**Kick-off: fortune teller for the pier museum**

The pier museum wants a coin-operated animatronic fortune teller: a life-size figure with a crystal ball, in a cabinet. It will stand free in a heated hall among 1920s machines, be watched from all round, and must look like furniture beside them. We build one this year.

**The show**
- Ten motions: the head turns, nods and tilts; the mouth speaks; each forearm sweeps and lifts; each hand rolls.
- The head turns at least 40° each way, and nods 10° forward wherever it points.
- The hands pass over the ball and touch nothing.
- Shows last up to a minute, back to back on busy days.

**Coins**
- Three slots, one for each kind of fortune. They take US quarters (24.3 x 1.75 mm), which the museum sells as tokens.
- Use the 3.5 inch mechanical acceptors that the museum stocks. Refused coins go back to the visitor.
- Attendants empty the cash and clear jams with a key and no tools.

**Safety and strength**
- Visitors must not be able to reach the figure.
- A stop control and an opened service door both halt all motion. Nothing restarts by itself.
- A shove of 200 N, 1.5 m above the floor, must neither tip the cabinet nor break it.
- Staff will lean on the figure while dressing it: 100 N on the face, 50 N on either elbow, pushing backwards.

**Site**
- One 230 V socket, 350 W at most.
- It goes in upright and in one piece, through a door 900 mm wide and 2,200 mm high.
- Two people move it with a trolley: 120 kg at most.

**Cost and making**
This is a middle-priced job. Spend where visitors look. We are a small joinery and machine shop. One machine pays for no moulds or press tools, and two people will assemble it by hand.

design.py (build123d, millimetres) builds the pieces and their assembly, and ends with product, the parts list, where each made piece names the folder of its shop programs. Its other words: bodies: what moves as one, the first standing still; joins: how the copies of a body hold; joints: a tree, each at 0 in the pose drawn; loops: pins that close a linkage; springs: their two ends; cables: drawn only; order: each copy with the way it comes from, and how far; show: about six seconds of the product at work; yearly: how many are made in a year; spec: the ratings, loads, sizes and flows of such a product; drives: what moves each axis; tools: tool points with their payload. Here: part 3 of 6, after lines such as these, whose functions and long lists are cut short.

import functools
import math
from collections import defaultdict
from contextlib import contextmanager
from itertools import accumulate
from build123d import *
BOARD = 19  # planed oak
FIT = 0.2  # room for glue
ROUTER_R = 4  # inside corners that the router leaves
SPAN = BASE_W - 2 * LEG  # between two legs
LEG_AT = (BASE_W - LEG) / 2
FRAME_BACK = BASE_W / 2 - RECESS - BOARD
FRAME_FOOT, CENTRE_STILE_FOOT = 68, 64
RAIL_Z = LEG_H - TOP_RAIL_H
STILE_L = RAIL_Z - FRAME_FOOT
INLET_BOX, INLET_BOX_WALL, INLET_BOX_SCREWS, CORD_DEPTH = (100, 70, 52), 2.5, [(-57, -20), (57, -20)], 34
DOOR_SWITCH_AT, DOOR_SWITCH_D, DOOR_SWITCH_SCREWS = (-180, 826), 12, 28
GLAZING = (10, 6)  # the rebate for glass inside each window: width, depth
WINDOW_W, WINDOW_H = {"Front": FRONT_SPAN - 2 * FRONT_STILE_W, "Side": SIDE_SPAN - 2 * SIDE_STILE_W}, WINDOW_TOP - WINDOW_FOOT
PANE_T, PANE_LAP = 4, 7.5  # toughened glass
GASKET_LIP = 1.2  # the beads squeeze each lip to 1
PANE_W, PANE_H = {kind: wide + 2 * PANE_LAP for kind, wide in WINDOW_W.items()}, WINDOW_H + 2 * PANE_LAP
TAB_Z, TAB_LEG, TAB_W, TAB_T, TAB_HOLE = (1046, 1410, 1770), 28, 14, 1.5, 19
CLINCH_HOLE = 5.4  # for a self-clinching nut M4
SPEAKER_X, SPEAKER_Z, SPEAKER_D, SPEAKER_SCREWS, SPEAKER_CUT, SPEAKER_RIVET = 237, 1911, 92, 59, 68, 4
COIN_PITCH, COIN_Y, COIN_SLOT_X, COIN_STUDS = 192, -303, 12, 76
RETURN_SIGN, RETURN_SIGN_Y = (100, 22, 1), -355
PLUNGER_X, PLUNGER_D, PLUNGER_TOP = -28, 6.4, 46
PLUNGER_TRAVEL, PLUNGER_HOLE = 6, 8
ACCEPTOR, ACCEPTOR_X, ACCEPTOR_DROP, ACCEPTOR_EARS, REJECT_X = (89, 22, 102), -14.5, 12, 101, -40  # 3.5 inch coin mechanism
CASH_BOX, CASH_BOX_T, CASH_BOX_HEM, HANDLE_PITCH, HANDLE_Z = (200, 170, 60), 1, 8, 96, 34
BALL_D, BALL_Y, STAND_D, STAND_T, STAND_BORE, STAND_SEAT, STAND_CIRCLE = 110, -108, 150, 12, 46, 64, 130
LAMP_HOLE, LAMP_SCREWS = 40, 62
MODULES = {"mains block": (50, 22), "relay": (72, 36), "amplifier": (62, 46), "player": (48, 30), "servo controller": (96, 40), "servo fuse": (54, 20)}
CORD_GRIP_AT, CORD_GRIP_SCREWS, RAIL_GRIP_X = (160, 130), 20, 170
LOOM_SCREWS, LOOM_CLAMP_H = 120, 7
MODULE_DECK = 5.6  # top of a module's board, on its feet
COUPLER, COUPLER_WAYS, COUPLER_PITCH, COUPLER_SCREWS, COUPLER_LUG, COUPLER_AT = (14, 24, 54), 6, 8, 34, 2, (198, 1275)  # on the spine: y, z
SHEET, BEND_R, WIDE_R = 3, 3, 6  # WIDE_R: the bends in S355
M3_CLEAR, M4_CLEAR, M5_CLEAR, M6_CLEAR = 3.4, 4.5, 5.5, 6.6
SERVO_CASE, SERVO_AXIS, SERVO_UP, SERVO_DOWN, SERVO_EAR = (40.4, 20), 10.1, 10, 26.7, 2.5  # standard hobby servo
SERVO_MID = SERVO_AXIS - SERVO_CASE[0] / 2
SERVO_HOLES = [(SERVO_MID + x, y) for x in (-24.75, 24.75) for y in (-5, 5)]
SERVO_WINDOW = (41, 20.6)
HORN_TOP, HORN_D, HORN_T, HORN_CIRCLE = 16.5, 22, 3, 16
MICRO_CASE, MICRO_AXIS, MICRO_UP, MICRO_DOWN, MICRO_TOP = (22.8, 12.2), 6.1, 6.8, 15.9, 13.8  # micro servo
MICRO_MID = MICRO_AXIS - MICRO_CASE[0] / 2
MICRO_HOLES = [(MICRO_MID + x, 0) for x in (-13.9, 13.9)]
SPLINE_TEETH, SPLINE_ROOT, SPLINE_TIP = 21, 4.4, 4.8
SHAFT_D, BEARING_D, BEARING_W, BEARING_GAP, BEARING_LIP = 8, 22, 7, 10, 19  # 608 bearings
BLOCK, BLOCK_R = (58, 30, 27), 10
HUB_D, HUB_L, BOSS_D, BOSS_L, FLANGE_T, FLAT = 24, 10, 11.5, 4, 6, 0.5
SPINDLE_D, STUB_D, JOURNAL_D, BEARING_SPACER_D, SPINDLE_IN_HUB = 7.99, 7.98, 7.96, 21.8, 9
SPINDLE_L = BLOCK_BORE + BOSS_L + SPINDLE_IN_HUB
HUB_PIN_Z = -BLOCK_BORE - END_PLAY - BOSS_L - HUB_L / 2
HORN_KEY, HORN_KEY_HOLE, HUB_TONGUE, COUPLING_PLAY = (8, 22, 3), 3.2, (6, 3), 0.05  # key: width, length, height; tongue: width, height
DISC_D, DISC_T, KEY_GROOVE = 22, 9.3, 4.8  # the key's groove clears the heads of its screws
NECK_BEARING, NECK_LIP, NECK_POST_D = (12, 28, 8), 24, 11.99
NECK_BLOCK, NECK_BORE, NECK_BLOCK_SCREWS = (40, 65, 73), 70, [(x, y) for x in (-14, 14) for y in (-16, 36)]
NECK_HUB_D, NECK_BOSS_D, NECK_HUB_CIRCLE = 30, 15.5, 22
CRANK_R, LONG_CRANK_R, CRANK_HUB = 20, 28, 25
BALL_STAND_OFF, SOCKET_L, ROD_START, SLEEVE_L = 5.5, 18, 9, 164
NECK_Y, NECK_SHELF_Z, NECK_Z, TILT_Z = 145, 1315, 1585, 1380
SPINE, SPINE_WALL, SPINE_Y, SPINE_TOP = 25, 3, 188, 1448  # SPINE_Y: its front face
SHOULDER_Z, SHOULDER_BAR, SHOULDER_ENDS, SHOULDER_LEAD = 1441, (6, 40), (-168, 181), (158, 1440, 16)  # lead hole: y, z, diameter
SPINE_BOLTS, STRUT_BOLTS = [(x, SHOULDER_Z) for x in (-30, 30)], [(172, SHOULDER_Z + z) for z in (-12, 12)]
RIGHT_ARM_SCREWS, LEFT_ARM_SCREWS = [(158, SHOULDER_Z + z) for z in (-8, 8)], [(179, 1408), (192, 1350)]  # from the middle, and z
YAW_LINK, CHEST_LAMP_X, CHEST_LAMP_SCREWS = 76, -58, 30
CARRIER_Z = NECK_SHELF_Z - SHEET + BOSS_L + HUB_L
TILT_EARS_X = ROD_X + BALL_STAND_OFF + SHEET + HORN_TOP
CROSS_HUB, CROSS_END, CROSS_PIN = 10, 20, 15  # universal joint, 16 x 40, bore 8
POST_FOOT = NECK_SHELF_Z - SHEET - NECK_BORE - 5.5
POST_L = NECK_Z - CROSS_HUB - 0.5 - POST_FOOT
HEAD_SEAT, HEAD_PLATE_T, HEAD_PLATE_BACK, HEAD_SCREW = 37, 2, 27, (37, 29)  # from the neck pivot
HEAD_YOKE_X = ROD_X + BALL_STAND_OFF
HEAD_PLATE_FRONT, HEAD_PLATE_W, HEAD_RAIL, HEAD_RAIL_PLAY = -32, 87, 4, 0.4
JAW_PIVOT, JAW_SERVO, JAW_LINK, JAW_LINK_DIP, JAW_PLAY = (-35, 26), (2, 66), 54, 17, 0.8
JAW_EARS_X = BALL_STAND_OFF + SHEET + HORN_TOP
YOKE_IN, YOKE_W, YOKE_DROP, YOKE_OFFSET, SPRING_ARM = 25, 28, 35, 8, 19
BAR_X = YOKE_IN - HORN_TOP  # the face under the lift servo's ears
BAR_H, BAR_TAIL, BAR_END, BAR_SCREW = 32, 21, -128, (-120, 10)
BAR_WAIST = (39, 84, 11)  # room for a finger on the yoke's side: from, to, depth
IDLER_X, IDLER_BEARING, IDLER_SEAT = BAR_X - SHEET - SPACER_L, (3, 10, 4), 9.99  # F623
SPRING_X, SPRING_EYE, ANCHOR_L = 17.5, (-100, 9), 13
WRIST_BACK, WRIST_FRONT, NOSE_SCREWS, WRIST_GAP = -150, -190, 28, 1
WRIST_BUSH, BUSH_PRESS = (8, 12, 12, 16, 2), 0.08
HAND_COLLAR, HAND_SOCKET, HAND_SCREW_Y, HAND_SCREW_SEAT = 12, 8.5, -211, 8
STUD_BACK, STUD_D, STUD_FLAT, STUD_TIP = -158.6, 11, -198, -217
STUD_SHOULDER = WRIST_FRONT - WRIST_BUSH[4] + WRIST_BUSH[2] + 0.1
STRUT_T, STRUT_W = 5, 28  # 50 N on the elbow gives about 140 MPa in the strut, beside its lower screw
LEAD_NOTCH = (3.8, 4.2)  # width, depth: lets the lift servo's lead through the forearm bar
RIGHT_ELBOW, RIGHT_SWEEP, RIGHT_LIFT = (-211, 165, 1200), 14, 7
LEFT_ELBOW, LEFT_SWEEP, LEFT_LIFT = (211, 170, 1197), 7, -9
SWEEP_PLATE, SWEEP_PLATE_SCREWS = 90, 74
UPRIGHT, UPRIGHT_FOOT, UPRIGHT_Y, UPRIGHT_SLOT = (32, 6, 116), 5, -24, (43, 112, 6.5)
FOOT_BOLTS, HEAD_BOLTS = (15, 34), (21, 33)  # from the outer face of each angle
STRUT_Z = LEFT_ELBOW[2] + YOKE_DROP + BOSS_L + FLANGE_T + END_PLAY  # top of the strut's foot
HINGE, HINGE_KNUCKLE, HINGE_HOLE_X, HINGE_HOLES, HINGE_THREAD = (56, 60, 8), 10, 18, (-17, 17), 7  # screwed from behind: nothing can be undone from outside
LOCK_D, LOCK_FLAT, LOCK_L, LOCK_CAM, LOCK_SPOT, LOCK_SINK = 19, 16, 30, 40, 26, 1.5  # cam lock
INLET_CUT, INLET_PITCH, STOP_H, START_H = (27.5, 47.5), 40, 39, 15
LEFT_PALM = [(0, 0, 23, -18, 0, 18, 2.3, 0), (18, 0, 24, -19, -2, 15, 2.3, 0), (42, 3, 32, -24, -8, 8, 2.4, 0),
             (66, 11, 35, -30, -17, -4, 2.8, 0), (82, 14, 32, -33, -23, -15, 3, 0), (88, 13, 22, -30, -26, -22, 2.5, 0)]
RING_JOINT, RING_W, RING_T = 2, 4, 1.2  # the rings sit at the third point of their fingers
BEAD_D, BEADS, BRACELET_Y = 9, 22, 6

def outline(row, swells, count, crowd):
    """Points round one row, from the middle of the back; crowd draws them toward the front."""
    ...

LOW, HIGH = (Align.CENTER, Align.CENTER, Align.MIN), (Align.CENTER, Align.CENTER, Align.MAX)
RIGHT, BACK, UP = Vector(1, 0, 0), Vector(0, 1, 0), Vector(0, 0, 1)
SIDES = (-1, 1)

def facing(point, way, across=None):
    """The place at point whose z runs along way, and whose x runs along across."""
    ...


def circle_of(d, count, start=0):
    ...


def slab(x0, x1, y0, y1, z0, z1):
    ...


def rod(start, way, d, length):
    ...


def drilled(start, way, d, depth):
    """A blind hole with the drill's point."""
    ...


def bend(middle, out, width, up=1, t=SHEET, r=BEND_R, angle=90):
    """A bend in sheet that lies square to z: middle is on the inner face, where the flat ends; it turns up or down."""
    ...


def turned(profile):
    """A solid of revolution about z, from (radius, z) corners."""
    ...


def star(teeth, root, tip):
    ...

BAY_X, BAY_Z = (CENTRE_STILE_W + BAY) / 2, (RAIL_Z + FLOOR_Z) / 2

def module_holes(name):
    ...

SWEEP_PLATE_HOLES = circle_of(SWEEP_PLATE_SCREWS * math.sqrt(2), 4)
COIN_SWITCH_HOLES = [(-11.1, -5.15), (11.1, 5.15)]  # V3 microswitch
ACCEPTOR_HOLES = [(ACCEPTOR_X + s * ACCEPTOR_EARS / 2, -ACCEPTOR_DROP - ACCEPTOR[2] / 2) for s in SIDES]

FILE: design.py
def shaft_hub(bore, outside, boss, low=0):
    """The turned blank; its boss bears on a bearing's inner ring."""
    r = bore / 2
    return turned([(r + 0.3, low), (outside / 2, low), (outside / 2, HUB_L), (boss / 2, HUB_L), (boss / 2, HUB_L + BOSS_L), (r + 0.3, HUB_L + BOSS_L),
                   (r, HUB_L + BOSS_L - 0.3), (r, low + 0.3)])


def make_hub():
    """Pinned to a spindle: the pin carries the sweep's torque, and the hanging arm. Its tongue, under z = 0, runs along x in the coupling disc."""
    wide, high = HUB_TONGUE
    with BuildPart() as hub:
        add(shaft_hub(SHAFT_D, HUB_D, BOSS_D, -high))
        add([slab(-HUB_D, HUB_D, s * (wide - COUPLING_PLAY) / 2, s * HUB_D, 0, -high) for s in SIDES], mode=Mode.SUBTRACT)
        add(rod((0, -HUB_D / 2, HUB_L / 2), BACK, 3, HUB_D), mode=Mode.SUBTRACT)
    return hub.part


def make_horn_key():
    """Screwed across a sweep servo's horn, along y."""
    with BuildPart() as key:
        Box(*HORN_KEY, align=LOW)
        with Locations(*circle_of(HORN_CIRCLE, 2, 90)):
            Hole(HORN_KEY_HOLE / 2)
    return key.part


def make_coupling_disc():
    """Slides along y on the horn's key, and along x on the hub's tongue."""
    with BuildPart() as disc:
        Cylinder(DISC_D / 2, DISC_T, align=LOW)
        Box(HORN_KEY[0] + COUPLING_PLAY, 2 * DISC_D, KEY_GROOVE, align=LOW, mode=Mode.SUBTRACT)
        with Locations((0, 0, DISC_T)):
            Box(2 * DISC_D, *HUB_TONGUE, align=HIGH, mode=Mode.SUBTRACT)
    return disc.part


def make_neck_hub():
    """Its flat face, on z = 0, is screwed to the carrier."""
    with BuildPart() as hub:
        add(shaft_hub(NECK_BEARING[0], NECK_HUB_D, NECK_BOSS_D))
        for x, y in circle_of(NECK_HUB_CIRCLE, 2):
            add([rod((x, y, 0), UP, M3_CLEAR, HUB_L), rod((x, y, HUB_SEAT), UP, 6, HUB_L)], mode=Mode.SUBTRACT)
        add(rod((0, 0, HUB_L / 2), BACK, 5, NECK_HUB_D), mode=Mode.SUBTRACT)  # M5 set screw
    return hub.part


HUB_SEAT = 7


def make_spindle():
    """Its shoulder, on z = 0, bears on the inner ring; the cross hole takes the hub's pin."""
    r, top = SPINDLE_D / 2, BOSS_L + FLANGE_T
    with BuildPart() as spindle:
        add(turned([(0, -SPINDLE_L), (r - 0.5, -SPINDLE_L), (r, 0.5 - SPINDLE_L), (r, 0), (BOSS_D / 2, 0), (BOSS_D / 2, BOSS_L), (HUB_D / 2, BOSS_L), (HUB_D / 2, top), (0, top)]))
        add([rod((x, y, BOSS_L), UP, 3, FLANGE_T) for x, y in circle_of(HORN_CIRCLE, 4, 45)], mode=Mode.SUBTRACT)  # M3
        add(rod((0, -5, HUB_PIN_Z), BACK, 3, 10), mode=Mode.SUBTRACT)
    return spindle.part


POST_GROOVE = NECK_SHELF_Z - SHEET - NECK_BORE - POST_FOOT  # top of the groove for the E-clip
POST_SHOULDER = NECK_Z - CROSS_END - POST_FOOT  # the universal joint seats here
POST_FLAT, POST_FLAT_L = CARRIER_Z - HUB_L / 2 - POST_FOOT, 8
CLIP_GROOVE, POST_CLIP = (9, 1.2), (9, 18.5, 1.1)  # DIN 6799-9


def make_neck_post():
    r, spigot, low = NECK_POST_D / 2, STUB_D / 2, POST_GROOVE - CLIP_GROOVE[1]
    with BuildPart() as post:
        add(turned([(0, 0), (r - 0.5, 0), (r, 0.5), (r, low), (CLIP_GROOVE[0] / 2, low), (CLIP_GROOVE[0] / 2, POST_GROOVE), (r, POST_GROOVE),
                    (r, POST_SHOULDER - 0.5), (r - 0.5, POST_SHOULDER), (spigot, POST_SHOULDER), (spigot, POST_L - 0.5), (spigot - 0.5, POST_L), (0, POST_L)]))
        add(slab(-r, r, NECK_BEARING[0] / 2 - FLAT, r, POST_FLAT - POST_FLAT_L / 2, POST_FLAT + POST_FLAT_L / 2), mode=Mode.SUBTRACT)
        add(rod((0, -5, NECK_Z - CROSS_PIN - POST_FOOT), BACK, 3, 10), mode=Mode.SUBTRACT)
    return post.part


def make_head_stub():
    """From the neck pivot: its spigot is pinned in the universal joint."""
    r, flange = STUB_D / 2, HEAD_SEAT - FLANGE_T
    with BuildPart() as stub:
        add(turned([(0, CROSS_HUB + 0.5), (r - 0.5, CROSS_HUB + 0.5), (r, CROSS_HUB + 1), (r, CROSS_END), (BOSS_D / 2, CROSS_END), (BOSS_D / 2, flange),
                    (HUB_D / 2, flange), (HUB_D / 2, HEAD_SEAT), (0, HEAD_SEAT)]))
        add([rod((x, y, flange), UP, 3, FLANGE_T) for x, y in circle_of(HORN_CIRCLE, 4, 45)], mode=Mode.SUBTRACT)  # M3
        add(rod((0, -5, CROSS_PIN), BACK, 3, 10), mode=Mode.SUBTRACT)
    return stub.part


JAW_PIN_D, JAW_PIN_L, JAW_PIN_GRIP = 2.96, 57, 2 * (HEAD_YOKE_X + SHEET) + 0.4
JAW_GROOVE = (2.3, 0.65)  # for DIN 6799-2.3


def make_jaw_pin():
    r, g, end = JAW_PIN_D / 2, JAW_PIN_GRIP / 2, JAW_PIN_L / 2
    half = [(r, g), (JAW_GROOVE[0] / 2, g), (JAW_GROOVE[0] / 2, g + JAW_GROOVE[1]), (r, g + JAW_GROOVE[1]), (r, end - 0.3), (r - 0.3, end), (0, end)]
    with BuildPart() as pin:
        add(turned([*[(x, -z) for x, z in reversed(half)], *half]))
    return pin.part


def make_wrist_stud():
    """Its splined end lies on z = 0, and z runs toward the fingers."""
    r, step, tip = JOURNAL_D / 2, STUD_BACK - STUD_SHOULDER, STUD_BACK - STUD_TIP
    with BuildPart() as stud:
        add(turned([(0, 0), (STUD_D / 2, 0), (STUD_D / 2, step), (r, step), (r, tip - 0.5), (r - 0.5, tip), (0, tip)]))
        add(drilled((0, 0, 0), UP, STUD_BORE, STUD_DRILL), mode=Mode.SUBTRACT)
        with BuildSketch():
            Polygon(*STUD_TEETH, align=None)
        extrude(amount=STUD_SPLINE, mode=Mode.SUBTRACT)
        add(slab(-5, 5, SHAFT_D / 2 - STUD_FLAT_DEEP, 5, STUD_BACK - STUD_FLAT, tip), mode=Mode.SUBTRACT)
        add(rod((0, -5, STUD_BACK - HAND_SCREW_Y), BACK, 3, 10), mode=Mode.SUBTRACT)  # M3
    return stud.part


STUD_SPLINE, STUD_BORE, STUD_DRILL, STUD_FLAT_DEEP = 3.5, 4.3, 7, 1
STUD_TEETH = star(SPLINE_TEETH, SPLINE_ROOT - 0.02, SPLINE_TIP - 0.02)  # pressed on the 21-tooth servo spline


def holes(points, d):
    with Locations(*points):
        Circle(d / 2, mode=Mode.SUBTRACT)


def servo_seat(place, hole, notch=0):
    """In a sketch: the window for a standard servo and the holes of its ears. notch opens the window to that side."""
    with Locations(place):
        with Locations((SERVO_MID, notch * 10)):
            RectangleRounded(SERVO_WINDOW[0], SERVO_WINDOW[1] + abs(notch) * 20, 1, mode=Mode.SUBTRACT)
        holes(SERVO_HOLES, hole)


def make_neck_shelf():
    """Its top lies on z = 0, round the neck's axis. It closes the neck block, and carries the yaw servo and the chest lamp."""
    back, half = SPINE_Y - NECK_Y - 1, NECK_BLOCK[0] / 2 + 4
    with BuildPart() as shelf:
        with BuildSketch() as shape:
            Polygon((-72, -24), (40, -24), (56, -42), (YAW_LINK + 16, -42), (YAW_LINK + 16, 22), (58, 24), (half, back), (-half, back), (-72, 22), align=None)
            fillet(shape.vertices(), 6)
            holes([(0, 0)], NECK_LIP)
            holes(NECK_BLOCK_SCREWS, M3_CLEAR)
            servo_seat(Location((YAW_LINK, 0), 90), 3, notch=-1)  # M3
            holes([(CHEST_LAMP_X, s * CHEST_LAMP_SCREWS / 2) for s in SIDES], 3)
        extrude(amount=-SHEET)
    return shelf.part


def make_carrier():
    """Turns with the neck post; the tilt servos slide into its notches from behind."""
    outer, front, back, axis = TILT_EARS_X - SERVO_EAR, -21, 10, TILT_Z - CARRIER_Z
    edge = outer - SHEET - BEND_R
    with BuildPart() as carrier:
        with BuildSketch():
            with Locations((0, (front + back) / 2)):
                Rectangle(2 * edge, back - front)
            Polygon((-16, back), (16, back), (5, LONG_CRANK_R + 2), (-5, LONG_CRANK_R + 2), align=None)
            with Locations((0, LONG_CRANK_R)):
                Circle(6)
            holes([(0, LONG_CRANK_R)], M3_CLEAR)
            holes([(0, 0)], NECK_BEARING[0] + 0.5)
            holes(circle_of(NECK_HUB_CIRCLE, 2), 3)  # M3
        extrude(amount=SHEET)
        for s in SIDES:
            add(bend((s * edge, (front + back) / 2, SHEET), RIGHT * s, back - front))
            with BuildSketch(Plane.YZ.offset(s * outer)) as cheek:
                Polygon((front, SHEET + BEND_R), (back, SHEET + BEND_R), (back, axis + 20), (front, axis + 20), align=None)
                fillet(cheek.vertices().group_by(Axis.Y)[-1], 3)
                servo_seat(Location((0, axis), 90), 3, notch=-1)  # M3
            extrude(amount=-s * SHEET)
    return carrier.part


def horn_crank(reach):
    with BuildPart() as crank:
        with BuildSketch():
            add(taper(CRANK_HUB / 2, 5, reach))
            holes([(0, 0)], 6)
            holes([*circle_of(HORN_CIRCLE, 2, 90), (reach, 0)], M3_CLEAR)
        extrude(amount=SHEET)
    return crank.part


def make_crank():
    return horn_crank(CRANK_R)


def make_yaw_crank():
    return horn_crank(LONG_CRANK_R)


def taper(big, small, reach):
    """The outline round a circle at the origin and a smaller one at x = reach."""
    c = (big - small) / reach
    s = math.sqrt(1 - c * c)
    a, b, d, e = Vector(big * c, big * s), Vector(reach + small * c, small * s), Vector(reach + small * c, -small * s), Vector(big * c, -big * s)
    return Face(Wire([Edge.make_three_point_arc(a, (-big, 0), e), Edge.make_line(e, d), Edge.make_three_point_arc(d, (reach + small, 0), b), Edge.make_line(b, a)]))


FLANGE_HOLES = circle_of(HORN_CIRCLE, 4, 45)


def make_head_yoke():
    """From the neck pivot: its cheeks carry the balls of the neck rods and the jaw's pin."""
    front, back, edge, top = JAW_PIVOT[0] - 7, CRANK_R + 7, HEAD_YOKE_X - BEND_R, HEAD_SEAT - BEND_R
    with BuildPart() as yoke:
        with BuildSketch(Plane.XY.offset(HEAD_SEAT)):
            with Locations((0, (front + back) / 2)):
                Rectangle(2 * edge, back - front)
            holes(FLANGE_HOLES, M3_CLEAR)
        extrude(amount=SHEET)
        for s in SIDES:
            add(bend((s * edge, (front + back) / 2, HEAD_SEAT), RIGHT * s, back - front, -1))
            with BuildSketch(Plane.YZ.offset(s * HEAD_YOKE_X)) as cheek:
                Polygon((front, top), (front, 16), (0, 16), (13, -7), (back, -7), (back, top), align=None)
                fillet(cheek.vertices().filter_by_position(Axis.Y, -10, 20), 5)
                holes([(CRANK_R, 0)], M3_CLEAR)
                holes([JAW_PIVOT], 3)  # reamed after bending
            extrude(amount=s * SHEET)
    return yoke.part


def make_head_plate():
    """From the neck pivot: the head shell slides onto its edges, and is screwed to its two tabs."""
    t, z, (sx, sz) = HEAD_PLATE_T, HEAD_SEAT + SHEET, HEAD_SCREW
    tab = HEAD_PLATE_W - 2 * sx
    edge = HEAD_PLATE_BACK - t
    with BuildPart() as plate:
        with BuildSketch(Plane.XY.offset(z)) as shape:
            x, inner = sx + tab / 2, sx - tab / 2
            Polygon((-x, HEAD_PLATE_FRONT), (x, HEAD_PLATE_FRONT), (x, edge), (inner, edge), (inner, edge - 5), (-inner, edge - 5), (-inner, edge), (-x, edge), align=None)
            fillet(shape.vertices().filter_by_position(Axis.Y, -40, edge - 1), 2)
            holes(FLANGE_HOLES, M3_CLEAR)
        extrude(amount=t)
        for s in SIDES:
            add(bend((s * sx, edge, z), BACK, tab, -1, t, t))
            with BuildSketch(Plane.XZ.offset(-HEAD_PLATE_BACK)), Locations((s * sx, sz)):
                Rectangle(tab, z - t - sz, align=(Align.CENTER, Align.MIN))
                Circle(tab / 2)
                Circle(M3_CLEAR / 2, mode=Mode.SUBTRACT)
            extrude(amount=-t)
    return plate.part


JAW_BRACKET_Z = HEAD_SEAT + SHEET + HEAD_PLATE_T


def make_jaw_servo_bracket():
    """From the neck pivot: a notched angle."""
    (y, z), outer = JAW_SERVO, JAW_EARS_X - SERVO_EAR
    edge, middle, length, foot = outer - SHEET - BEND_R, y + SERVO_MID, 60, JAW_BRACKET_Z + SHEET
    with BuildPart() as bracket:
        with BuildSketch(Plane.XY.offset(JAW_BRACKET_Z)) as shape:
            Polygon((edge, middle - length / 2), (edge, middle + length / 2), (8, middle + length / 2), (-12, 12), (-12, -12), (8, middle - length / 2), align=None)
            fillet(shape.vertices().filter_by_position(Axis.X, -20, 10), 3)
            holes(FLANGE_HOLES, M3_CLEAR)
        extrude(amount=SHEET)
        add(bend((edge, middle, foot), RIGHT, length))
        with BuildSketch(Plane.YZ.offset(outer)):
            with Locations((middle, foot + BEND_R)):
                Rectangle(length, z + 10 - foot - BEND_R, align=(Align.CENTER, Align.MIN))
            servo_seat(Pos(y, z), 3, notch=1)  # M3
        extrude(amount=-SHEET)
    return bracket.part


def make_strut_foot():
    """Round the left sweep axis: it closes the bearing block, and the strut is welded on its tongue."""
    with BuildPart() as foot:
        with BuildSketch():
            with Locations((SERVO_MID, 0)):
                RectangleRounded(BLOCK[0], BLOCK[1] - 5, BLOCK_R - 1)  # narrower than the block, for the raised forearm
                Rectangle(STRUT_W, SPINE_Y + STRUT_T - LEFT_ELBOW[1], align=(Align.CENTER, Align.MIN))
            holes([(0, 0)], BEARING_LIP)
            holes(SERVO_HOLES, M3_CLEAR)
        extrude(amount=-SHEET)
    return foot.part


def make_elbow_strut():
    """Hangs from the shoulder bar, in the coordinates of its foot."""
    ex, ey, _ = LEFT_ELBOW
    top, x = SHOULDER_Z + SHOULDER_BAR[1] / 2 - STRUT_Z, STRUT_BOLTS[0][0] - ex
    with BuildPart() as strut:
        with BuildSketch(Plane.XZ.offset(ey - SPINE_Y)) as leg:
            a, b = SERVO_MID - STRUT_W / 2, SERVO_MID + STRUT_W / 2
            Polygon((a, 0), (b, 0), (b, 60), (-19, 175), (x + 9, top), (x - 9, top), (x - 9, 175), (a, 70), align=None)
            fillet(leg.vertices().filter_by_position(Axis.Y, 20, 300), 5)
            holes([(x, z - STRUT_Z) for _, z in STRUT_BOLTS], M6_CLEAR)
            holes([(at - ex, z - STRUT_Z) for at, z in LEFT_ARM_SCREWS], 3)  # M3
        extrude(amount=-STRUT_T)
    return strut.part


def make_sweep_plate():
    """The dark plate on the deck, which closes the right arm's bearing block."""
    with BuildPart() as plate:
        with BuildSketch():
            RectangleRounded(SWEEP_PLATE, SWEEP_PLATE, 5, rotation=45)
            holes([(0, 0)], BEARING_LIP)
            holes(SERVO_HOLES + SWEEP_PLATE_HOLES, M3_CLEAR)
        extrude(amount=SHEET)
    return plate.part


def upright_angle(bolts, hole):
    """Its outer face lies on z = 0, round the sweep axis; the upright is bolted to its leg."""
    wide, edge = UPRIGHT[0], UPRIGHT_Y + SHEET + WIDE_R
    with BuildPart() as angle:
        with BuildSketch():
            Rectangle(wide, -edge, align=(Align.CENTER, Align.MAX))
            Circle(wide / 2)
            with Locations((0, edge)):
                Rectangle(wide, wide, align=(Align.CENTER, Align.MAX), mode=Mode.SUBTRACT)
            holes(FLANGE_HOLES, hole)
        extrude(amount=SHEET)
        add(bend((0, edge, SHEET), -BACK, wide, r=WIDE_R))
        with BuildSketch(Plane.XZ.offset(-UPRIGHT_Y)) as leg:
            with Locations((0, SHEET + WIDE_R)):
                Rectangle(wide, bolts[1] + 8 - SHEET - WIDE_R, align=(Align.CENTER, Align.MIN))
            fillet(leg.vertices().group_by(Axis.Y)[-1], 3)
            holes([(0, z) for z in bolts], M5_CLEAR)
        extrude(amount=-SHEET)
    return angle.part


def make_foot_angle():
    return upright_angle(FOOT_BOLTS, M3_CLEAR)


def make_head_angle():
    return upright_angle(HEAD_BOLTS, 3)  # M3


def make_upright():
    """Lies along y with its back on z = 0; the slot sets the elbow's height."""
    wide, thick, length = UPRIGHT
    low, high, slot = UPRIGHT_SLOT
    with BuildPart() as upright:
        with BuildSketch():
            Rectangle(wide, length, align=(Align.CENTER, Align.MIN))
            with Locations((0, (low + high) / 2)):
                SlotOverall(high - low, slot, rotation=90, mode=Mode.SUBTRACT)
            holes([(0, z - UPRIGHT_FOOT) for z in FOOT_BOLTS], M5_CLEAR)
        extrude(amount=thick)
    return upright.part


def make_elbow_yoke():
    """Round the lift axis, which runs along x: the horn is screwed to the cheek at +x, the idler bearing sits in the other."""
    floor, edge = SHEET - YOKE_DROP, YOKE_IN - BEND_R
    with BuildPart() as yoke:
        with BuildSketch(Plane.XY.offset(-YOKE_DROP)):
            Rectangle(2 * edge, YOKE_W)
            holes([(x - YOKE_OFFSET, y) for x, y in FLANGE_HOLES], M3_CLEAR)
        extrude(amount=SHEET)
        for s in SIDES:
            add(bend((s * edge, 0, floor), RIGHT * s, YOKE_W))
            with BuildSketch(Plane.YZ.offset(s * YOKE_IN)):
                Rectangle(YOKE_W, -floor - BEND_R, align=(Align.CENTER, Align.MAX))
                if s > 0:
                    add(taper(YOKE_W / 2, 5, SPRING_ARM).rotate(Axis.Z, 90))
                    holes([(0, 0)], 6)
                    holes(FLANGE_HOLES, M3_CLEAR)
                    holes([(0, k * SPRING_ARM) for k in SIDES], 3)  # M3, for the spring of a standing or a hanging yoke
                else:
                    Circle(YOKE_W / 2)
                    holes([(0, 0)], IDLER_SEAT)  # reamed for a press fit
            extrude(amount=s * SHEET)
    return yoke.part


def make_forearm_bar():
    """The lift axis runs along z, and the wrist lies at -x."""
    with BuildPart() as bar:
        with BuildSketch():
            with Locations((BAR_END / 2, 0)):
                RectangleRounded(-BAR_END, BAR_H, 5)
            SlotOverall(2 * BAR_TAIL, BAR_H)  # a round tail doesn't close on the yoke's floor
            near, far, deep = BAR_WAIST
            with Locations((-(near + far) / 2, -BAR_H / 2)):
                SlotOverall(far - near, 2 * deep, mode=Mode.SUBTRACT)
            servo_seat(Pos(0, 0), M3_CLEAR)
            with Locations((SERVO_MID + SERVO_WINDOW[0] / 2, 0)):
                SlotOverall(2 * LEAD_NOTCH[1], LEAD_NOTCH[0], mode=Mode.SUBTRACT)
            holes([(BAR_SCREW[0], s * BAR_SCREW[1]) for s in SIDES], M3_CLEAR)
            holes([(SPRING_EYE[0], s * SPRING_EYE[1]) for s in SIDES], 3)  # M3
        extrude(amount=-SHEET)
    return bar.part


def make_idler_plate():
    with BuildPart() as plate:
        with BuildSketch():
            with Locations((SERVO_MID, 0)):
                RectangleRounded(60, 20, 5)
            holes([(0, 0), *SERVO_HOLES], 3)  # M3
        extrude(amount=-SHEET)
    return plate.part


def make_wrist_block():
    """In the forearm's coordinates: it holds the wrist servo and the bush, and two prongs reach back to the bar."""
    face, step = BAR_X - SHEET, WRIST_BACK - 12
    with BuildPart() as block:
        with BuildSketch(Plane.XZ.offset(-WRIST_BACK)):
            add(taper(13, 4, 18).rotate(Axis.Z, 180))
        extrude(amount=WRIST_BACK - step)
        with BuildSketch(Plane.XZ.offset(-step)):
            add([taper(10, 4.5, NOSE_SCREWS / 2).rotate(Axis.Z, a) for a in (0, 180)])
        extrude(amount=step - WRIST_FRONT)
        for s in SIDES:
            add(slab(face - 9, face, WRIST_BACK - 6, BAR_SCREW[0] + 7, s * 6.6, s * 13.4))
            add(rod((face, BAR_SCREW[0], s * BAR_SCREW[1]), -RIGHT, 2.3, 9), mode=Mode.SUBTRACT)
            add(rod((s * NOSE_SCREWS / 2, WRIST_FRONT, 0), BACK, 2.3, 10), mode=Mode.SUBTRACT)
        with Locations(facing((MICRO_MID, WRIST_BACK, 0), -BACK, RIGHT)):
            Box(MICRO_CASE[0] + 0.6, MICRO_CASE[1] + 0.6, 8.8, align=LOW, mode=Mode.SUBTRACT)
        add([rod((x, WRIST_BACK, 0), -BACK, 1.7, 9) for x, _ in MICRO_HOLES], mode=Mode.SUBTRACT)
        add(rod((0, WRIST_FRONT, 0), BACK, WRIST_BUSH[1] - BUSH_PRESS, WRIST_BACK - WRIST_FRONT), mode=Mode.SUBTRACT)  # reamed
    return block.part


SPRING_D, SPRING_WIRE, SPRING_HOOK, SPRING_COILS, SPRING_FREE = 7, 1, 2.6, 54, 66


def spring_span(lift):
    """From anchor to anchor, with the forearm so many degrees above level."""
    return (Vector(0, *SPRING_EYE).rotate(Axis.X, -lift) - UP * SPRING_ARM).length


def balance_spring(lift):
    with BuildPart() as spring:
        Cylinder(SPRING_D / 2, spring_span(lift) - 2 * SPRING_HOOK, align=LOW)
        Hole(SPRING_D / 2 - SPRING_WIRE)
    return spring.part


def make_right_balance_spring():
    return balance_spring(RIGHT_LIFT)


def make_left_balance_spring():
    return balance_spring(LEFT_LIFT)


# ================================================================ bought parts
def make_socket_screw(d, length, head, high, button=False):
    with BuildPart() as screw:
        crown = [(head / 2, 0.15 * high), (0.42 * head, 0.6 * high), (0.24 * head, high)] if button else [(head / 2, high - 0.3), (head / 2 - 0.3, high)]
        add(turned([(0, -length), (d / 2, -length), (d / 2, 0), (head / 2, 0), *crown, (0, high)]))
        with BuildSketch(Plane.XY.offset(high)):
            RegularPolygon(0.36 * d, 6)
        extrude(amount=-0.55 * high, mode=Mode.SUBTRACT)
    return screw.part


@functools.cache
def make_button_screw(d, length):  # ISO 7380
    return make_socket_screw(d, length, 1.9 * d, 0.55 * d, True)


@functools.cache
def make_cap_screw(d, length):  # ISO 4762
    return make_socket_screw(d, length, {3: 5.5, 4: 7, 5: 8.5, 6: 10}[d], d)


def make_security_screw(d, length):  # ISO 7380, with a pin in its socket
    with BuildPart() as screw:
        add(make_button_screw(d, length))
        Cylinder(d / 8, d / 2, align=LOW)
    return screw.part


def make_countersunk_screw(d, length):  # ISO 10642
    with BuildPart() as screw:
        add(turned([(0, -length), (d / 2, -length), (d / 2, -0.62 * d), (1.12 * d, 0), (0, 0)]))
        with BuildSketch():
            RegularPolygon(0.36 * d, 6)
        extrude(amount=-0.4 * d, mode=Mode.SUBTRACT)
    return screw.part


def pointed_screw(d, length, head):
    """head: its corners, from the shank outward and up to the top."""
    with BuildPart() as screw:
        add(turned([(0, -length), (0.15, -length), (d / 2, 1.2 * d - length), *head, (0, head[-1][1])]))
        with Locations((0, 0, head[-1][1])), PolarLocations(0, 2, angular_range=180):
            Box(0.9 * d, 0.22 * d, 0.6 * d, mode=Mode.SUBTRACT)
    return screw.part


@functools.cache
def make_wood_screw(d, length):
    return pointed_screw(d, length, [(d / 2, -d / 2), (d, 0)])


@functools.cache
def make_tapping_screw(d, length):
    return pointed_screw(d, length, [(d / 2, 0), (0.95 * d, 0), (0.95 * d, 0.45 * d), (0.62 * d, 0.83 * d)])


@functools.cache
def make_nut(d, flats, high):
    with BuildPart() as nut:
        with BuildSketch():
            RegularPolygon(flats / 2, 6, major_radius=False)
            Circle(d / 2, mode=Mode.SUBTRACT)
        extrude(amount=high)
    return nut.part


@functools.cache
def make_sleeve(bore, outside, length):  # wave and lock washers are drawn pressed flat, and spring pins without their slot
    """Washers, spacers, rings of bearings, pins and rods, standing on z = 0."""
    with BuildPart() as sleeve:
        Cylinder(outside / 2, length, align=LOW)
        if bore:
            Hole(bore / 2)
    return sleeve.part

@functools.cache
def make_rod(d, length):
    """Threaded rods and set screws, from z = 0 down."""
    with BuildPart() as part:
        Cylinder(d / 2, length, align=HIGH)
    return part.part


def make_flanged_bush(bore, outside, length, flange, thick):
    """Its flange stands on z = 0."""
    with BuildPart() as bush:
        add(turned([(bore / 2, thick), (flange / 2, thick), (flange / 2, 0), (outside / 2, 0), (outside / 2, thick - length), (bore / 2, thick - length)]))
    return bush.part


def make_idler_ring():
    """The flanged outer ring of an F623 bearing."""
    _, outside, wide = IDLER_BEARING
    with BuildPart() as ring:
        add(turned([(2.65, 0), (outside / 2, 0), (outside / 2, wide - 1), (5.75, wide - 1), (5.75, wide), (2.65, wide)]))
    return ring.part


def make_e_clip(groove_d, outside, thick):  # DIN 6799
    with BuildPart() as clip:
        with BuildSketch():
            Circle(outside / 2)
            Circle(groove_d / 2, mode=Mode.SUBTRACT)
            Rectangle(outside, 0.85 * groove_d, align=(Align.MIN, Align.CENTER), mode=Mode.SUBTRACT)
        extrude(amount=thick)
    return clip.part


@functools.cache
def make_servo_case():
    """The underside of its ears lies on z = 0, and its output turns about z."""
    with BuildPart() as case:
        with BuildSketch(Plane.XY.offset(-SERVO_DOWN)), Locations((SERVO_MID, 0)):
            RectangleRounded(*SERVO_CASE, 1)
        extrude(amount=SERVO_DOWN + SERVO_UP)
        with BuildSketch():
            with Locations((SERVO_MID, 0)):
                RectangleRounded(54.5, SERVO_CASE[1], 1.6)
            holes(SERVO_HOLES, M3_CLEAR)  # with their eyelets
        extrude(amount=SERVO_EAR)
        with Locations((0, 0, SERVO_UP)):
            Cylinder(6.5, 1.6, align=LOW)
            with Locations((-8, 0)):
                Cylinder(5, 1.6, align=LOW)
        add(rod((0, 0, SERVO_UP - 4), UP, 6, 6), mode=Mode.SUBTRACT)
    return case.part


@functools.cache
def make_servo_output():
    """The splined shaft with its round aluminium horn, which has four M3 holes."""
    under = HORN_TOP - HORN_T
    with BuildPart() as output:
        add(turned([(0, SERVO_UP - 3.9), (2.95, SERVO_UP - 3.9), (2.95, 12), (4.5, 12), (4.5, under), (HORN_D / 2, under), (HORN_D / 2, HORN_TOP), (0, HORN_TOP)]))
        add([rod((x, y, under), UP, 3, HORN_T) for x, y in circle_of(HORN_CIRCLE, 4)], mode=Mode.SUBTRACT)
    return output.part


def make_micro_case():
    with BuildPart() as case:
        with BuildSketch(Plane.XY.offset(-MICRO_DOWN)), Locations((MICRO_MID, 0)):
            RectangleRounded(*MICRO_CASE, 0.6)
        extrude(amount=MICRO_DOWN + MICRO_UP)
        with BuildSketch():
            with Locations((MICRO_MID, 0)):
                RectangleRounded(32.3, MICRO_CASE[1], 1)
            holes(MICRO_HOLES, 2.3)
        extrude(amount=SERVO_EAR)
        with Locations((0, 0, MICRO_UP)):
            Cylinder(5.8, 4, align=LOW)
            with Locations((-6.6, 0)):
                Cylinder(2.8, 4, align=LOW)
        add(rod((0, 0, MICRO_UP), UP, 4.1, 4), mode=Mode.SUBTRACT)
    return case.part


def make_micro_output():
    with BuildPart() as output:
        add(rod((0, 0, MICRO_UP + 0.1), UP, 4, 5))
        with BuildSketch(Plane.XY.offset(MICRO_TOP)):
            Polygon(*star(SPLINE_TEETH, SPLINE_ROOT, SPLINE_TIP), align=None)
        extrude(amount=-2.8)
    return output.part


@functools.cache
def make_link_ball():
    """A steel ball on a tapped foot, which stands on z = -BALL_STAND_OFF."""
    with BuildPart() as ball:
        Sphere(4)
        Box(9, 9, 6.6, mode=Mode.INTERSECT)
        add(turned([(0, -BALL_STAND_OFF), (3, -BALL_STAND_OFF), (3, -4.7), (2.2, -4), (2.2, -3), (0, -3)]))
        Hole(1.5)
    return ball.part


@functools.cache
def make_link_socket():
    """A nylon eye whose tapped shank runs along +x."""
    with BuildPart() as socket:
        Cylinder(5.75, 3.5)
        add([rod((7, 0, 0), RIGHT, 6, SOCKET_L - 7), slab(4, 8, -2.5, 2.5, -1.75, 1.75)])
        Sphere(4.03, mode=Mode.SUBTRACT)
        add(rod((ROD_START - 1, 0, 0), RIGHT, 3, SOCKET_L), mode=Mode.SUBTRACT)
    return socket.part


def cross_yoke(way, ears):
    """Half of the universal joint: its hub lies along way, and its eyes along ears."""
    with BuildPart() as yoke:
        with BuildSketch(Plane(origin=(0, 0, 0), x_dir=way, z_dir=ears)):
            Rectangle(CROSS_HUB, 7, align=(Align.MIN, Align.CENTER))
            Circle(3.5)
            Circle(2.02, mode=Mode.SUBTRACT)
        extrude(amount=8, both=True)
        add(rod(ears * -4.5, ears, 30, 9), mode=Mode.SUBTRACT)
        Cylinder(8, 40, mode=Mode.INTERSECT)
        add(rod(way * (CROSS_HUB - 1), way, 16, CROSS_END - CROSS_HUB + 1))
        add([rod(way * CROSS_HUB, way, SHAFT_D, CROSS_END), rod(way * CROSS_PIN - BACK * 8, BACK, 3, 16)], mode=Mode.SUBTRACT)
    return yoke.part


def make_lower_joint_yoke():
    return cross_yoke(-UP, RIGHT)


def make_upper_joint_yoke():
    return cross_yoke(UP, BACK)


def make_joint_cross():
    with BuildPart() as cross:
        Sphere(5.2)
        Box(8.9, 8.9, 7, mode=Mode.INTERSECT)
        add([rod(way * -7.6, way, 4, 15.2) for way in (RIGHT, BACK)])
    return cross.part


def make_spring_anchor():
    """A post with a groove for a spring's hook; its M3 end lies under z = 0."""
    with BuildPart() as anchor:
        add(turned([(0, -3), (1.5, -3), (1.5, 0), (2.5, 0), (2.5, 6), (1.5, 6), (1.5, ANCHOR_L - 2), (2.5, ANCHOR_L - 2), (2.5, ANCHOR_L), (0, ANCHOR_L)]))
    return anchor.part


def make_ball():
    with BuildPart() as ball:
        Sphere(BALL_D / 2)
    return ball.part


def make_speaker():
    """Its flange lies on z = 0, and its grille has an upright bar."""
    r = SPEAKER_D / 2
    with BuildPart() as speaker:
        with BuildSketch(Plane.XZ):
            with BuildLine():
                Polyline((0, -40), (22, -40), (22, -22), (SPEAKER_CUT / 2 - 1, -3), (SPEAKER_CUT / 2 - 1, 0), (r, 0), (r, 2), (r - 1, 3), (38.5, 3), (37.5, 8), (36, 8), (35.5, 7))
                ThreePointArc((35.5, 7), (18, 10.7), (0, 12))
                Line((0, 12), (0, -40))
            make_face()
        revolve(axis=Axis.Z)
        with BuildSketch(Plane.YZ):
            with BuildLine():
                ThreePointArc((-21, 11.7), (0, 13.5), (21, 11.7))
                Polyline((21, 11.7), (21, 6), (-21, 6), (-21, 11.7))
            make_face()
        extrude(amount=5, both=True)
        add(turned([(0, 12), (SPEAKER_RIVET / 2, 12), (SPEAKER_RIVET / 2, 13.8), (SPEAKER_RIVET / 4, 14.4), (0, 14.5)]))
        with Locations((0, 0, 3)), GridLocations(SPEAKER_SCREWS, SPEAKER_SCREWS, 2, 2):
            CounterSinkHole(1.7, 3, counter_sink_angle=90)
    return speaker.part


def make_coin_entry():
    """A sloping plinth with a notch, a shield behind the slot and the guide of the reject plunger; two M4 studs pass through the ledge."""
    shield = [(-24, 13), (0, 3), (24, 13), (27, 27), (12, 35), (0, 37), (-12, 35), (-27, 27)]
    with BuildPart() as entry:
        with BuildSketch():
            RectangleRounded(97, 32, 2)
        with BuildSketch(Plane.XY.offset(18)):
            RectangleRounded(87, 23, 2)
        loft()
        with BuildSketch(Plane.XZ.offset(-2)), Locations((COIN_SLOT_X, 0)):
            Polygon((-23, 18.5), (0, 8), (23, 18.5), align=None)
        extrude(amount=20, mode=Mode.SUBTRACT)
        lean = Plane(facing((COIN_SLOT_X, 2, 0), -BACK, RIGHT) * Rot(-10, 0, 0))
        with BuildSketch(lean) as badge:
            Polygon(*shield, align=None)
            fillet(badge.vertices(), 2)
        extrude(amount=-4)
        with BuildSketch(lean):
            Polygon(*[(0.86 * x, 21 + 0.78 * (z - 21)) for x, z in shield], align=None)
        extrude(amount=-1, mode=Mode.SUBTRACT)
        add(rod((PLUNGER_X, 0, 0), UP, PLUNGER_D + 0.1, 18), mode=Mode.SUBTRACT)
        add([rod((s * COIN_STUDS / 2, 0, 0), -UP, 4, COIN_STUD_L) for s in SIDES])
        with Locations((COIN_SLOT_X, -1, 0)):
            Box(26, 3, 40, mode=Mode.SUBTRACT)
    return entry.part


def make_return_sign():  # its engraving is not drawn
    with BuildPart() as sign:
        Box(*RETURN_SIGN, align=LOW)
    return sign.part


def make_reject_plunger():
    """In the coin entry's coordinates: its foot stands just over the acceptor's scavenger lever."""
    r, foot = PLUNGER_D / 2, 0.5 - BOARD - ACCEPTOR_DROP
    with BuildPart() as plunger:
        add(turned([(0, foot), (r - 0.5, foot), (r, foot + 0.5), (r, PLUNGER_TOP - 1), (r - 0.8, PLUNGER_TOP), (0, PLUNGER_TOP)]).moved(Pos(PLUNGER_X, 0)))
    return plunger.part


def make_coin_acceptor():  # its cradle, magnet, anti-string catch and the scavenger lever under the plunger are not drawn
    """In the chute's coordinates. A quarter zigzags to the outlet over the switch; other coins, and those that the plunger frees, leave beside it for the return cup."""
    (length, thick, high), top = ACCEPTOR, -ACCEPTOR_DROP
    good = [(COIN_SLOT_X, top), (COIN_SLOT_X, top - 20), (REJECT_X, top - 42), (REJECT_X, top - 58), (COIN_SLOT_X, top - 84), (COIN_SLOT_X, top - high)]
    with BuildPart() as acceptor:
        with Locations((ACCEPTOR_X, 0, top)):
            Box(length, thick, high, align=HIGH)
        with BuildSketch(Plane.XZ.offset(thick / 2)), Locations((ACCEPTOR_X, top - high / 2)):
            SlotCenterToCenter(ACCEPTOR_EARS, 10)
        extrude(amount=-ACCEPTOR_EAR)
        with BuildSketch(Plane.XZ):
            for a, b in [*zip(good, good[1:]), (good[3], (REJECT_X, top - high))]:
                SlotCenterPoint(((a[0] + b[0]) / 2, (a[1] + b[1]) / 2), b, 27)
        extrude(amount=1.5, both=True, mode=Mode.SUBTRACT)
        add(rod((PLUNGER_X, 0, top), -UP, PLUNGER_HOLE, PLUNGER_TRAVEL), mode=Mode.SUBTRACT)
        add([rod((x, -thick / 2, z), BACK, M3_CLEAR, ACCEPTOR_EAR) for x, z in ACCEPTOR_HOLES], mode=Mode.SUBTRACT)
    return acceptor.part


def make_handle():
    """A bow on z = 0, with an M4 thread in each foot."""
    with BuildPart() as handle:
        with BuildLine(Plane.XZ) as path:
            FilletPolyline(*[(s * HANDLE_PITCH / 2, z) for s, z in ((-1, 0), (-1, 30), (1, 30), (1, 0))], radius=10)
        with BuildSketch(), Locations((-HANDLE_PITCH / 2, 0)):
            Circle(4)
        sweep(path=path.line)
        add([rod((x, y, 0), UP, 4, 10) for x, y in circle_of(HANDLE_PITCH, 2)], mode=Mode.SUBTRACT)
    return handle.part


COIN_STUD_L, COIN_SWITCH_T, COIN_WIRE_AT, ACCEPTOR_EAR = 29, 10.3, (9, -2), 1.5


def make_coin_switch():
    """Lies on z = 0."""
    with BuildPart() as switch:
        with BuildSketch():
            RectangleRounded(28, 16, 2)
            holes(COIN_SWITCH_HOLES, 3.1)
        extrude(amount=COIN_SWITCH_T)
        add([slab(-22, -13, y - 0.4, y + 0.4, 2.8, 7.6) for y in (-3, 3)])
        add([rod((*COIN_WIRE_AT, 2), UP, 4.1, 6.4), slab(COIN_WIRE_AT[0], 15, -6.5, -1, 4.5, 5.9)], mode=Mode.SUBTRACT)
    return switch.part


def make_coin_wire():
    """The switch's rotor, whose wire lies in the chute."""
    with BuildPart() as wire:
        add([rod((*COIN_WIRE_AT, 2.05), UP, 4, 6.3), rod((*COIN_WIRE_AT, 5.2), RIGHT, 1, 36)])
    return wire.part


def make_corner_tab():
    """One leg lies on z = 0, with its hole at the origin. The other leg's hole is opened up for a clinch nut."""
    with BuildPart() as tab:
        add([slab(-TAB_HOLE, TAB_LEG - TAB_HOLE, -TAB_W / 2, TAB_W / 2, 0, TAB_T), slab(-TAB_HOLE, TAB_T - TAB_HOLE, -TAB_W / 2, TAB_W / 2, 0, TAB_LEG)])
        with Locations((0, 0, TAB_T)):
            CounterSinkHole(1.7, 3, counter_sink_angle=90)
        add(rod((-TAB_HOLE, 0, TAB_HOLE), RIGHT, CLINCH_HOLE, TAB_T), mode=Mode.SUBTRACT)
    return tab.part


def make_clinch_nut():
    with BuildPart() as nut:
        Cylinder(7.9 / 2, 2, align=LOW)
        Cylinder(CLINCH_HOLE / 2, 0.9, align=HIGH)
        Hole(2)
    return nut.part


def make_pane(kind):
    with BuildPart() as pane:
        Box(PANE_W[kind], PANE_H, PANE_T)
    return pane.part


def make_gasket(kind):
    """One length of U-channel, wrapped round the edge of its pane."""
    with BuildPart() as gasket:
        with BuildSketch():
            RectangleRounded(WINDOW_W[kind] + 2 * GLAZING[0], WINDOW_H + 2 * GLAZING[0], ROUTER_R)
            Rectangle(WINDOW_W[kind], WINDOW_H, mode=Mode.SUBTRACT)
        extrude(amount=PANE_T / 2 + GASKET_LIP, both=True)
        Box(PANE_W[kind], PANE_H, PANE_T, mode=Mode.SUBTRACT)
    return gasket.part


def hinge_leaf(s, knuckles):
    """Drawn open flat on z = 0, with the riveted pin along y; blind M5 holes open to the underside."""
    wide, length, t = HINGE
    r, pitch = HINGE_KNUCKLE / 2, length / 3
    with BuildPart() as leaf:
        add(slab(s * (r + 0.2), s * wide / 2, -length / 2, length / 2, 0, t))
        for k in knuckles:
            y = k * pitch - length / 2 + 0.05
            add([slab(s * 0.5, s * (r + 0.3), y, y + pitch - 0.1, 0, t), rod((0, y, t), BACK, 2 * r, pitch - 0.1)])
        add([rod((s * HINGE_HOLE_X, y, 0), UP, 5, HINGE_THREAD) for y in HINGE_HOLES], mode=Mode.SUBTRACT)
        add(rod((0, 0.05 - length / 2, t), BACK, 5 if s < 0 else 5.06, length - 0.1), mode=Mode.ADD if s < 0 else Mode.SUBTRACT)
    return leaf.part


def make_hinge_fixed_leaf():
    return hinge_leaf(-1, (0, 2))


def make_hinge_moving_leaf():
    return hinge_leaf(1, (1,))


def make_lock_barrel():
    with BuildPart() as barrel:
        Cylinder(LOCK_D / 2, LOCK_L, align=HIGH)
        Box(LOCK_D, LOCK_FLAT, 2 * LOCK_L, mode=Mode.INTERSECT)
        Cylinder(11.5, 2.5, align=LOW)
        Hole(6.55)
    return barrel.part


def make_lock_plug():
    with BuildPart() as plug:
        add(turned([(0, 3.5), (7.5, 3.5), (7.5, 2.6), (6.5, 2.6), (6.5, -LOCK_L - 0.2), (0, -LOCK_L - 0.2)]))
        add(slab(-1.15, 1.15, -3.9, 3.9, -14, 4), mode=Mode.SUBTRACT)  # keyway
    return plug.part


def make_lock_cam():
    with BuildPart() as cam:
        with BuildSketch(Plane.XY.offset(-LOCK_L - 0.2)):
            add(taper(8, 7, LOCK_CAM - 7))
        extrude(amount=-2)
    return cam.part


def make_inlet():  # its rocker and fuse drawer are drawn fixed
    """Its flange lies on z = 0: socket, fuse drawer and rocker."""
    with BuildPart() as inlet:
        with BuildSketch():
            RectangleRounded(31, 51.5, 2)
            SlotCenterToCenter(INLET_PITCH, 10)
            holes(circle_of(INLET_PITCH, 2), M3_CLEAR)
        extrude(amount=3)
        with BuildSketch():
            RectangleRounded(INLET_CUT[0] - 0.4, INLET_CUT[1] - 0.4, 2.3)
        extrude(amount=-24)
        with BuildSketch(Plane.XY.offset(3)), Locations((0, -13.5)):
            Polygon((-12.3, -8.3), (12.3, -8.3), (12.3, 3.3), (7.3, 8.3), (-7.3, 8.3), (-12.3, 3.3), align=None)
        extrude(amount=-16.5, mode=Mode.SUBTRACT)
        with Locations((-7, -15.5, -14), (7, -15.5, -14), (0, -11.5, -14)):
            Box(2, 4, 15.5, align=LOW)
        add([slab(-11.5, 11.5, -3, 4, 3, 4), slab(-9, 9, 8, 20, 3, 6)])
    return inlet.part


def make_inlet_box():
    """Its rim lies on z = 0, inside the rear rail: it shuts in the inlet's live tabs and the earth stud. The cord leaves by a membrane at -x."""
    length, wide, deep = INLET_BOX
    with BuildPart() as box:
        with BuildSketch():
            RectangleRounded(length, wide, 6)
        extrude(amount=-deep)
        with BuildSketch():
            with Locations((0, INLET_BOX_SCREWS[0][1])):
                SlotCenterToCenter(math.dist(*INLET_BOX_SCREWS), 12)
            holes(INLET_BOX_SCREWS, M3_CLEAR)
        extrude(amount=-INLET_BOX_WALL)
        with BuildSketch():
            RectangleRounded(length - 2 * INLET_BOX_WALL, wide - 2 * INLET_BOX_WALL, 6 - INLET_BOX_WALL)
        extrude(amount=INLET_BOX_WALL - deep, mode=Mode.SUBTRACT)
        add(rod((0, 0, -CORD_DEPTH), -RIGHT, 7, length), mode=Mode.SUBTRACT)
    return box.part


def coupler_way(k):
    return COUPLER_LUG + 5.5 + k * COUPLER_PITCH


def make_coupler():
    """Its lugs lie on z = 0; each way has a keyed, latching three-pole socket at +y and one at -y."""
    wide, length, high = COUPLER
    with BuildPart() as coupler:
        with BuildSketch():
            SlotCenterToCenter(COUPLER_SCREWS, 10, rotation=90)
            holes(circle_of(COUPLER_SCREWS, 2, 90), M3_CLEAR)
        extrude(amount=COUPLER_LUG)
        Box(wide, length, high, align=LOW)
        with Locations(*[(0, s * length / 2, coupler_way(k)) for s in SIDES for k in range(COUPLER_WAYS)]):
            Box(10, 16, 4.4, mode=Mode.SUBTRACT)
            with Locations((3, 0, 2.5)):
                Box(2, 16, 1.6, mode=Mode.SUBTRACT)
    return coupler.part


def make_loom_clamp():
    """A bar on z = 0 whose foam pad presses a row of leads that run along y."""
    with BuildPart() as clamp:
        with BuildSketch():
            SlotCenterToCenter(LOOM_SCREWS, 14)
            holes(circle_of(LOOM_SCREWS, 2), 3.2)
        extrude(amount=LOOM_CLAMP_H)
        Box(LOOM_SCREWS - 20, 14, 4.4, align=LOW, mode=Mode.SUBTRACT)
    return clamp.part


def make_earth_tag():
    with BuildPart() as tag:
        with BuildSketch():
            add(taper(4, 2, 14))
            Circle(2.15, mode=Mode.SUBTRACT)
        extrude(amount=0.8)
        add(rod((8, 0, 2), RIGHT, 4, 9))
    return tag.part


def make_cord_grip():
    """A saddle over a cable that runs along x."""
    with BuildPart() as saddle:
        with BuildSketch():
            SlotCenterToCenter(CORD_GRIP_SCREWS, 9, rotation=90)
            holes(circle_of(CORD_GRIP_SCREWS, 2, 90), 3.2)
        extrude(amount=MODULE_DECK)
        add(slab(-4.5, 4.5, -5.5, 5.5, 0, 8.5))
        add([rod((-5, 0, 3.25), RIGHT, 6.5, 10), slab(-5, 5, -3.25, 3.25, 0, 3.25)], mode=Mode.SUBTRACT)
    return saddle.part


def make_button_body():
    """Its collar seats on z = 0; the contact block is clipped on behind."""
    with BuildPart() as body:
        add(turned([(0, 11), (14.75, 11), (14.75, 0), (11, 0), (11, -13), (0, -13)]))
        add([slab(-5, 5, -9.5, 9.5, -47, -13)])
        add(rod((0, 0, 5), UP, 18.3, 6), mode=Mode.SUBTRACT)
    return body.part


def make_stop_head():
    with BuildPart() as head:
        add(turned([(0, 10.2), (9, 10.2), (9, 20), (20, 20), (20, STOP_H), (0, STOP_H)]))
        fillet(head.edges().filter_by(GeomType.CIRCLE).sort_by(Axis.Z)[-1], 9)
    return head.part


def make_start_head():
    with BuildPart() as head:
        add(turned([(0, 10.2), (9, 10.2), (9, START_H - 0.5), (8.5, START_H), (0, START_H)]))
    return head.part


def make_door_switch():  # its plunger, which has 5 of travel and closes after 2, is drawn pressed and fixed
    """A barrel on a flange inside the rail; the shut door holds its plunger level with z = 0."""
    r = DOOR_SWITCH_D / 2 - FIT
    with BuildPart() as switch:
        add(turned([(0, 0), (3, 0), (3, -1), (r, -1), (r, -30), (0, -30)]))
        with BuildSketch(Plane.XY.offset(-BOARD)):
            SlotCenterToCenter(DOOR_SWITCH_SCREWS, 14)
            holes(circle_of(DOOR_SWITCH_SCREWS, 2), 3.2)
        extrude(amount=-2)
    return switch.part


def make_supply(size, taps):
    """An enclosed power supply on z = 0, with its covered terminals at +x."""
    length, wide, high = size
    with BuildPart() as supply:
        Box(length, wide, high, align=LOW)
        add(slab(length / 2 - 14, length / 2, -wide / 2, wide / 2, 20, high), mode=Mode.SUBTRACT)
        with Locations((-7, 0, high)), GridLocations(12, 0, int(length // 12) - 2, 1):
            Box(4, wide - 16, 2, mode=Mode.SUBTRACT)
        add([rod((x, y, 0), UP, 3, 4) for x, y in taps], mode=Mode.SUBTRACT)
    return supply.part


def make_module(name, parts):
    """A bought board on two feet; parts are its relay, chips, terminals and sockets: x, y, length, width, height."""
    length, wide = MODULES[name]
    with BuildPart() as module:
        add(slab(-length / 2, length / 2, -wide / 2, wide / 2, MODULE_DECK - 1.6, MODULE_DECK))
        for x, y, *size in parts:
            with Locations((x, y, MODULE_DECK)):
                Box(*size, align=LOW)
        with Locations(*module_holes(name)):
            Cylinder(3.5, MODULE_DECK, align=LOW)
            Hole(1.6)
    return module.part


def make_ball_lamp():
    """A lamp disc on z = 0 that shines along -z."""
    with BuildPart() as lamp:
        with BuildSketch():
            Circle(25)
            SlotCenterToCenter(LAMP_SCREWS, 10)
            holes(circle_of(LAMP_SCREWS, 2), 3.2)
        extrude(amount=4)
        add(turned([(0, -3), (17, -3), (17, 0), (22, 0), (22, 12), (0, 12)]))
    return lamp.part


def make_chest_lamp():
    with BuildPart() as lamp:
        with BuildSketch():
            RectangleRounded(18, CHEST_LAMP_SCREWS + 9, 3)
            holes(circle_of(CHEST_LAMP_SCREWS, 2, 90), M3_CLEAR)
        extrude(amount=3)
        add(turned([(0, 3), (8, 3), (8, 6), (5, 10), (0, 11)]))
    return lamp.part


def make_led():
    with BuildPart() as led:
        add(turned([(0, 0), (2.9, 0), (2.9, 1), (2.5, 1), (2.5, 6.1), (1.8, 7.9), (0, 8.6)]))
        Box(3, 0.5, 4, align=HIGH)
    return led.part


def make_finger_ring(finger_r, stone):
    """Round z, with its stone at +x."""
    inner = finger_r + 0.3
    with BuildPart() as band:
        Cylinder(inner + RING_T, RING_W)
        if stone:
            with Locations(facing((inner + 0.4, 0, 0), RIGHT, UP)):
                add(turned([(0, 0), (2.5, 0), (stone / 2, 2), (stone / 2, 3.5), (0.36 * stone, 4), (0.24 * stone, 6.5), (0, 7.2)]))
        Hole(inner)
    return band.part


def make_bracelet():
    """Beads round the left wrist, in the hand's coordinates."""
    row, reach = LEFT_PALM[0], BEAD_D / 2 + 0.5
    line = Edge.make_spline([Vector(p.X, -BRACELET_Y, p.Y) for p in outline((0, row[1], row[2] + reach, row[3] - reach, row[4], row[5] + reach, row[6], 0), (), 24, 0)], periodic=True)
    with BuildPart() as bracelet:
        for k in range(BEADS):
            with Locations(facing(line @ (k / BEADS), line % (k / BEADS))):
                Sphere(BEAD_D / 2)
    return bracelet.part


# ================================================================ where each copy sits, in the order of assembly
PLACES, BODIES, JOINS, ORDER = defaultdict(list), defaultdict(list), [], []
BENCHES = [ORDER]


def spot(place, *point):
    return (place * Pos(*point)).position


def way_of(place, way=UP):
    return spot(place, *way) - place.position


def numbers(vector):
    return [round(v, 4) + 0 for v in vector]


def copy(piece, place, body="cabinet", **joins):
    """Notes one more copy of a piece, and what it is glued, pressed or welded to; gives its name."""
    PLACES[piece].append(place)
    name = f"{piece}-{len(PLACES[piece])}"
    BODIES[body].append(name)
    for kind, others in joins.items():
        join(kind, name, others)
    return name


def join(kind, name, others):
    JOINS.extend([name, other, kind] for other in others)


def put(names, *moves, **words):
    """One step; its moves lead from the place outward."""
    if len(moves) == 1:
        words |= {"from": numbers(moves[0].normalized()), "travel": round(moves[0].length, 1)}
    elif moves:
        words["path"] = [numbers(move) for move in moves]
    BENCHES[-1].append({"put": list(names), **words})


def fit(piece, place, *moves, body="cabinet", **joins):
    name = copy(piece, place, body, **joins)
    put([name], *moves)
    return name


def fit_each(piece, places, travel, body="cabinet", then=(), **joins):
    """Copies that come in along their own z; then: the rest of the way out."""
    names, steps = [], defaultdict(list)
    for place in places:
        names.append(copy(piece, place, body, **joins))
        steps[tuple(numbers(way_of(place)))].append(names[-1])
    for way, together in steps.items():
        put(together, Vector(way) * travel, *then)
    return names


def screw(piece, place, points, z=0, body="cabinet", then=()):
    """Screws at points of a place, with their heads bearing at z."""
    return fit_each(piece, [place * Pos(x, y, z) for x, y, *_ in points], float(piece.split("x")[-1]) + 2, body, then)


@contextmanager
def bench(name):
    """What is fitted inside is built aside, as a group."""
    BENCHES.append([])
    yield "@" + name
    steps = BENCHES.pop()
    ORDER.append({"group": name, "steps": steps})


MIDDLE = [(0, 0)]
OVER = Rot(0, 180, 0)


def dowel(point, way, inside, *boards):
    """Stands along way, and lies so far inside the board that is there."""
    return fit("Dowel", facing(Vector(point) - way * inside, way), way * (inside + 2), glue=boards)


# ---------------------------------------------------------------- the base
FRONT_FRAME, LEFT_FRAME, REAR_FRAME, RIGHT_FRAME = (Rot(0, 0, 90 * k) * facing((0, -FRAME_BACK, 0), -BACK, RIGHT) for k in range(4))
CORNERS = [Rot(0, 0, 90 * k) * Pos(-LEG_AT, -LEG_AT) for k in range(4)]


def base_frame(name, frame, rail_piece, stile_pieces, panels=("Panel", "Panel")):
    """Gives the group, and the rail and stiles whose tongues go into the legs."""
    inward = way_of(frame) * -25
    with bench(name) as group:
        rail = fit(rail_piece, frame * Pos(0, RAIL_Z))
        stiles = [fit(piece, frame * Location((s * SPAN / 2, FRAME_FOOT + STILE_L / 2), 90 * s), inward, glue=[rail]) for s, piece in zip(SIDES, stile_pieces)]
        centre = fit("Centre stile", frame * Location((0, CENTRE_STILE_FOOT), 90), inward, glue=[rail])
        for s, stile, panel in zip(SIDES, stiles, panels):
            low = fit("Bottom rail", frame * Pos(s * BAY_X, FRAME_FOOT), inward, glue=[stile, centre])
            fit(panel, frame * Location((s * BAY_X, BAY_Z), 90), inward, glue=[rail, stile, centre, low])
    return group, rail, stiles
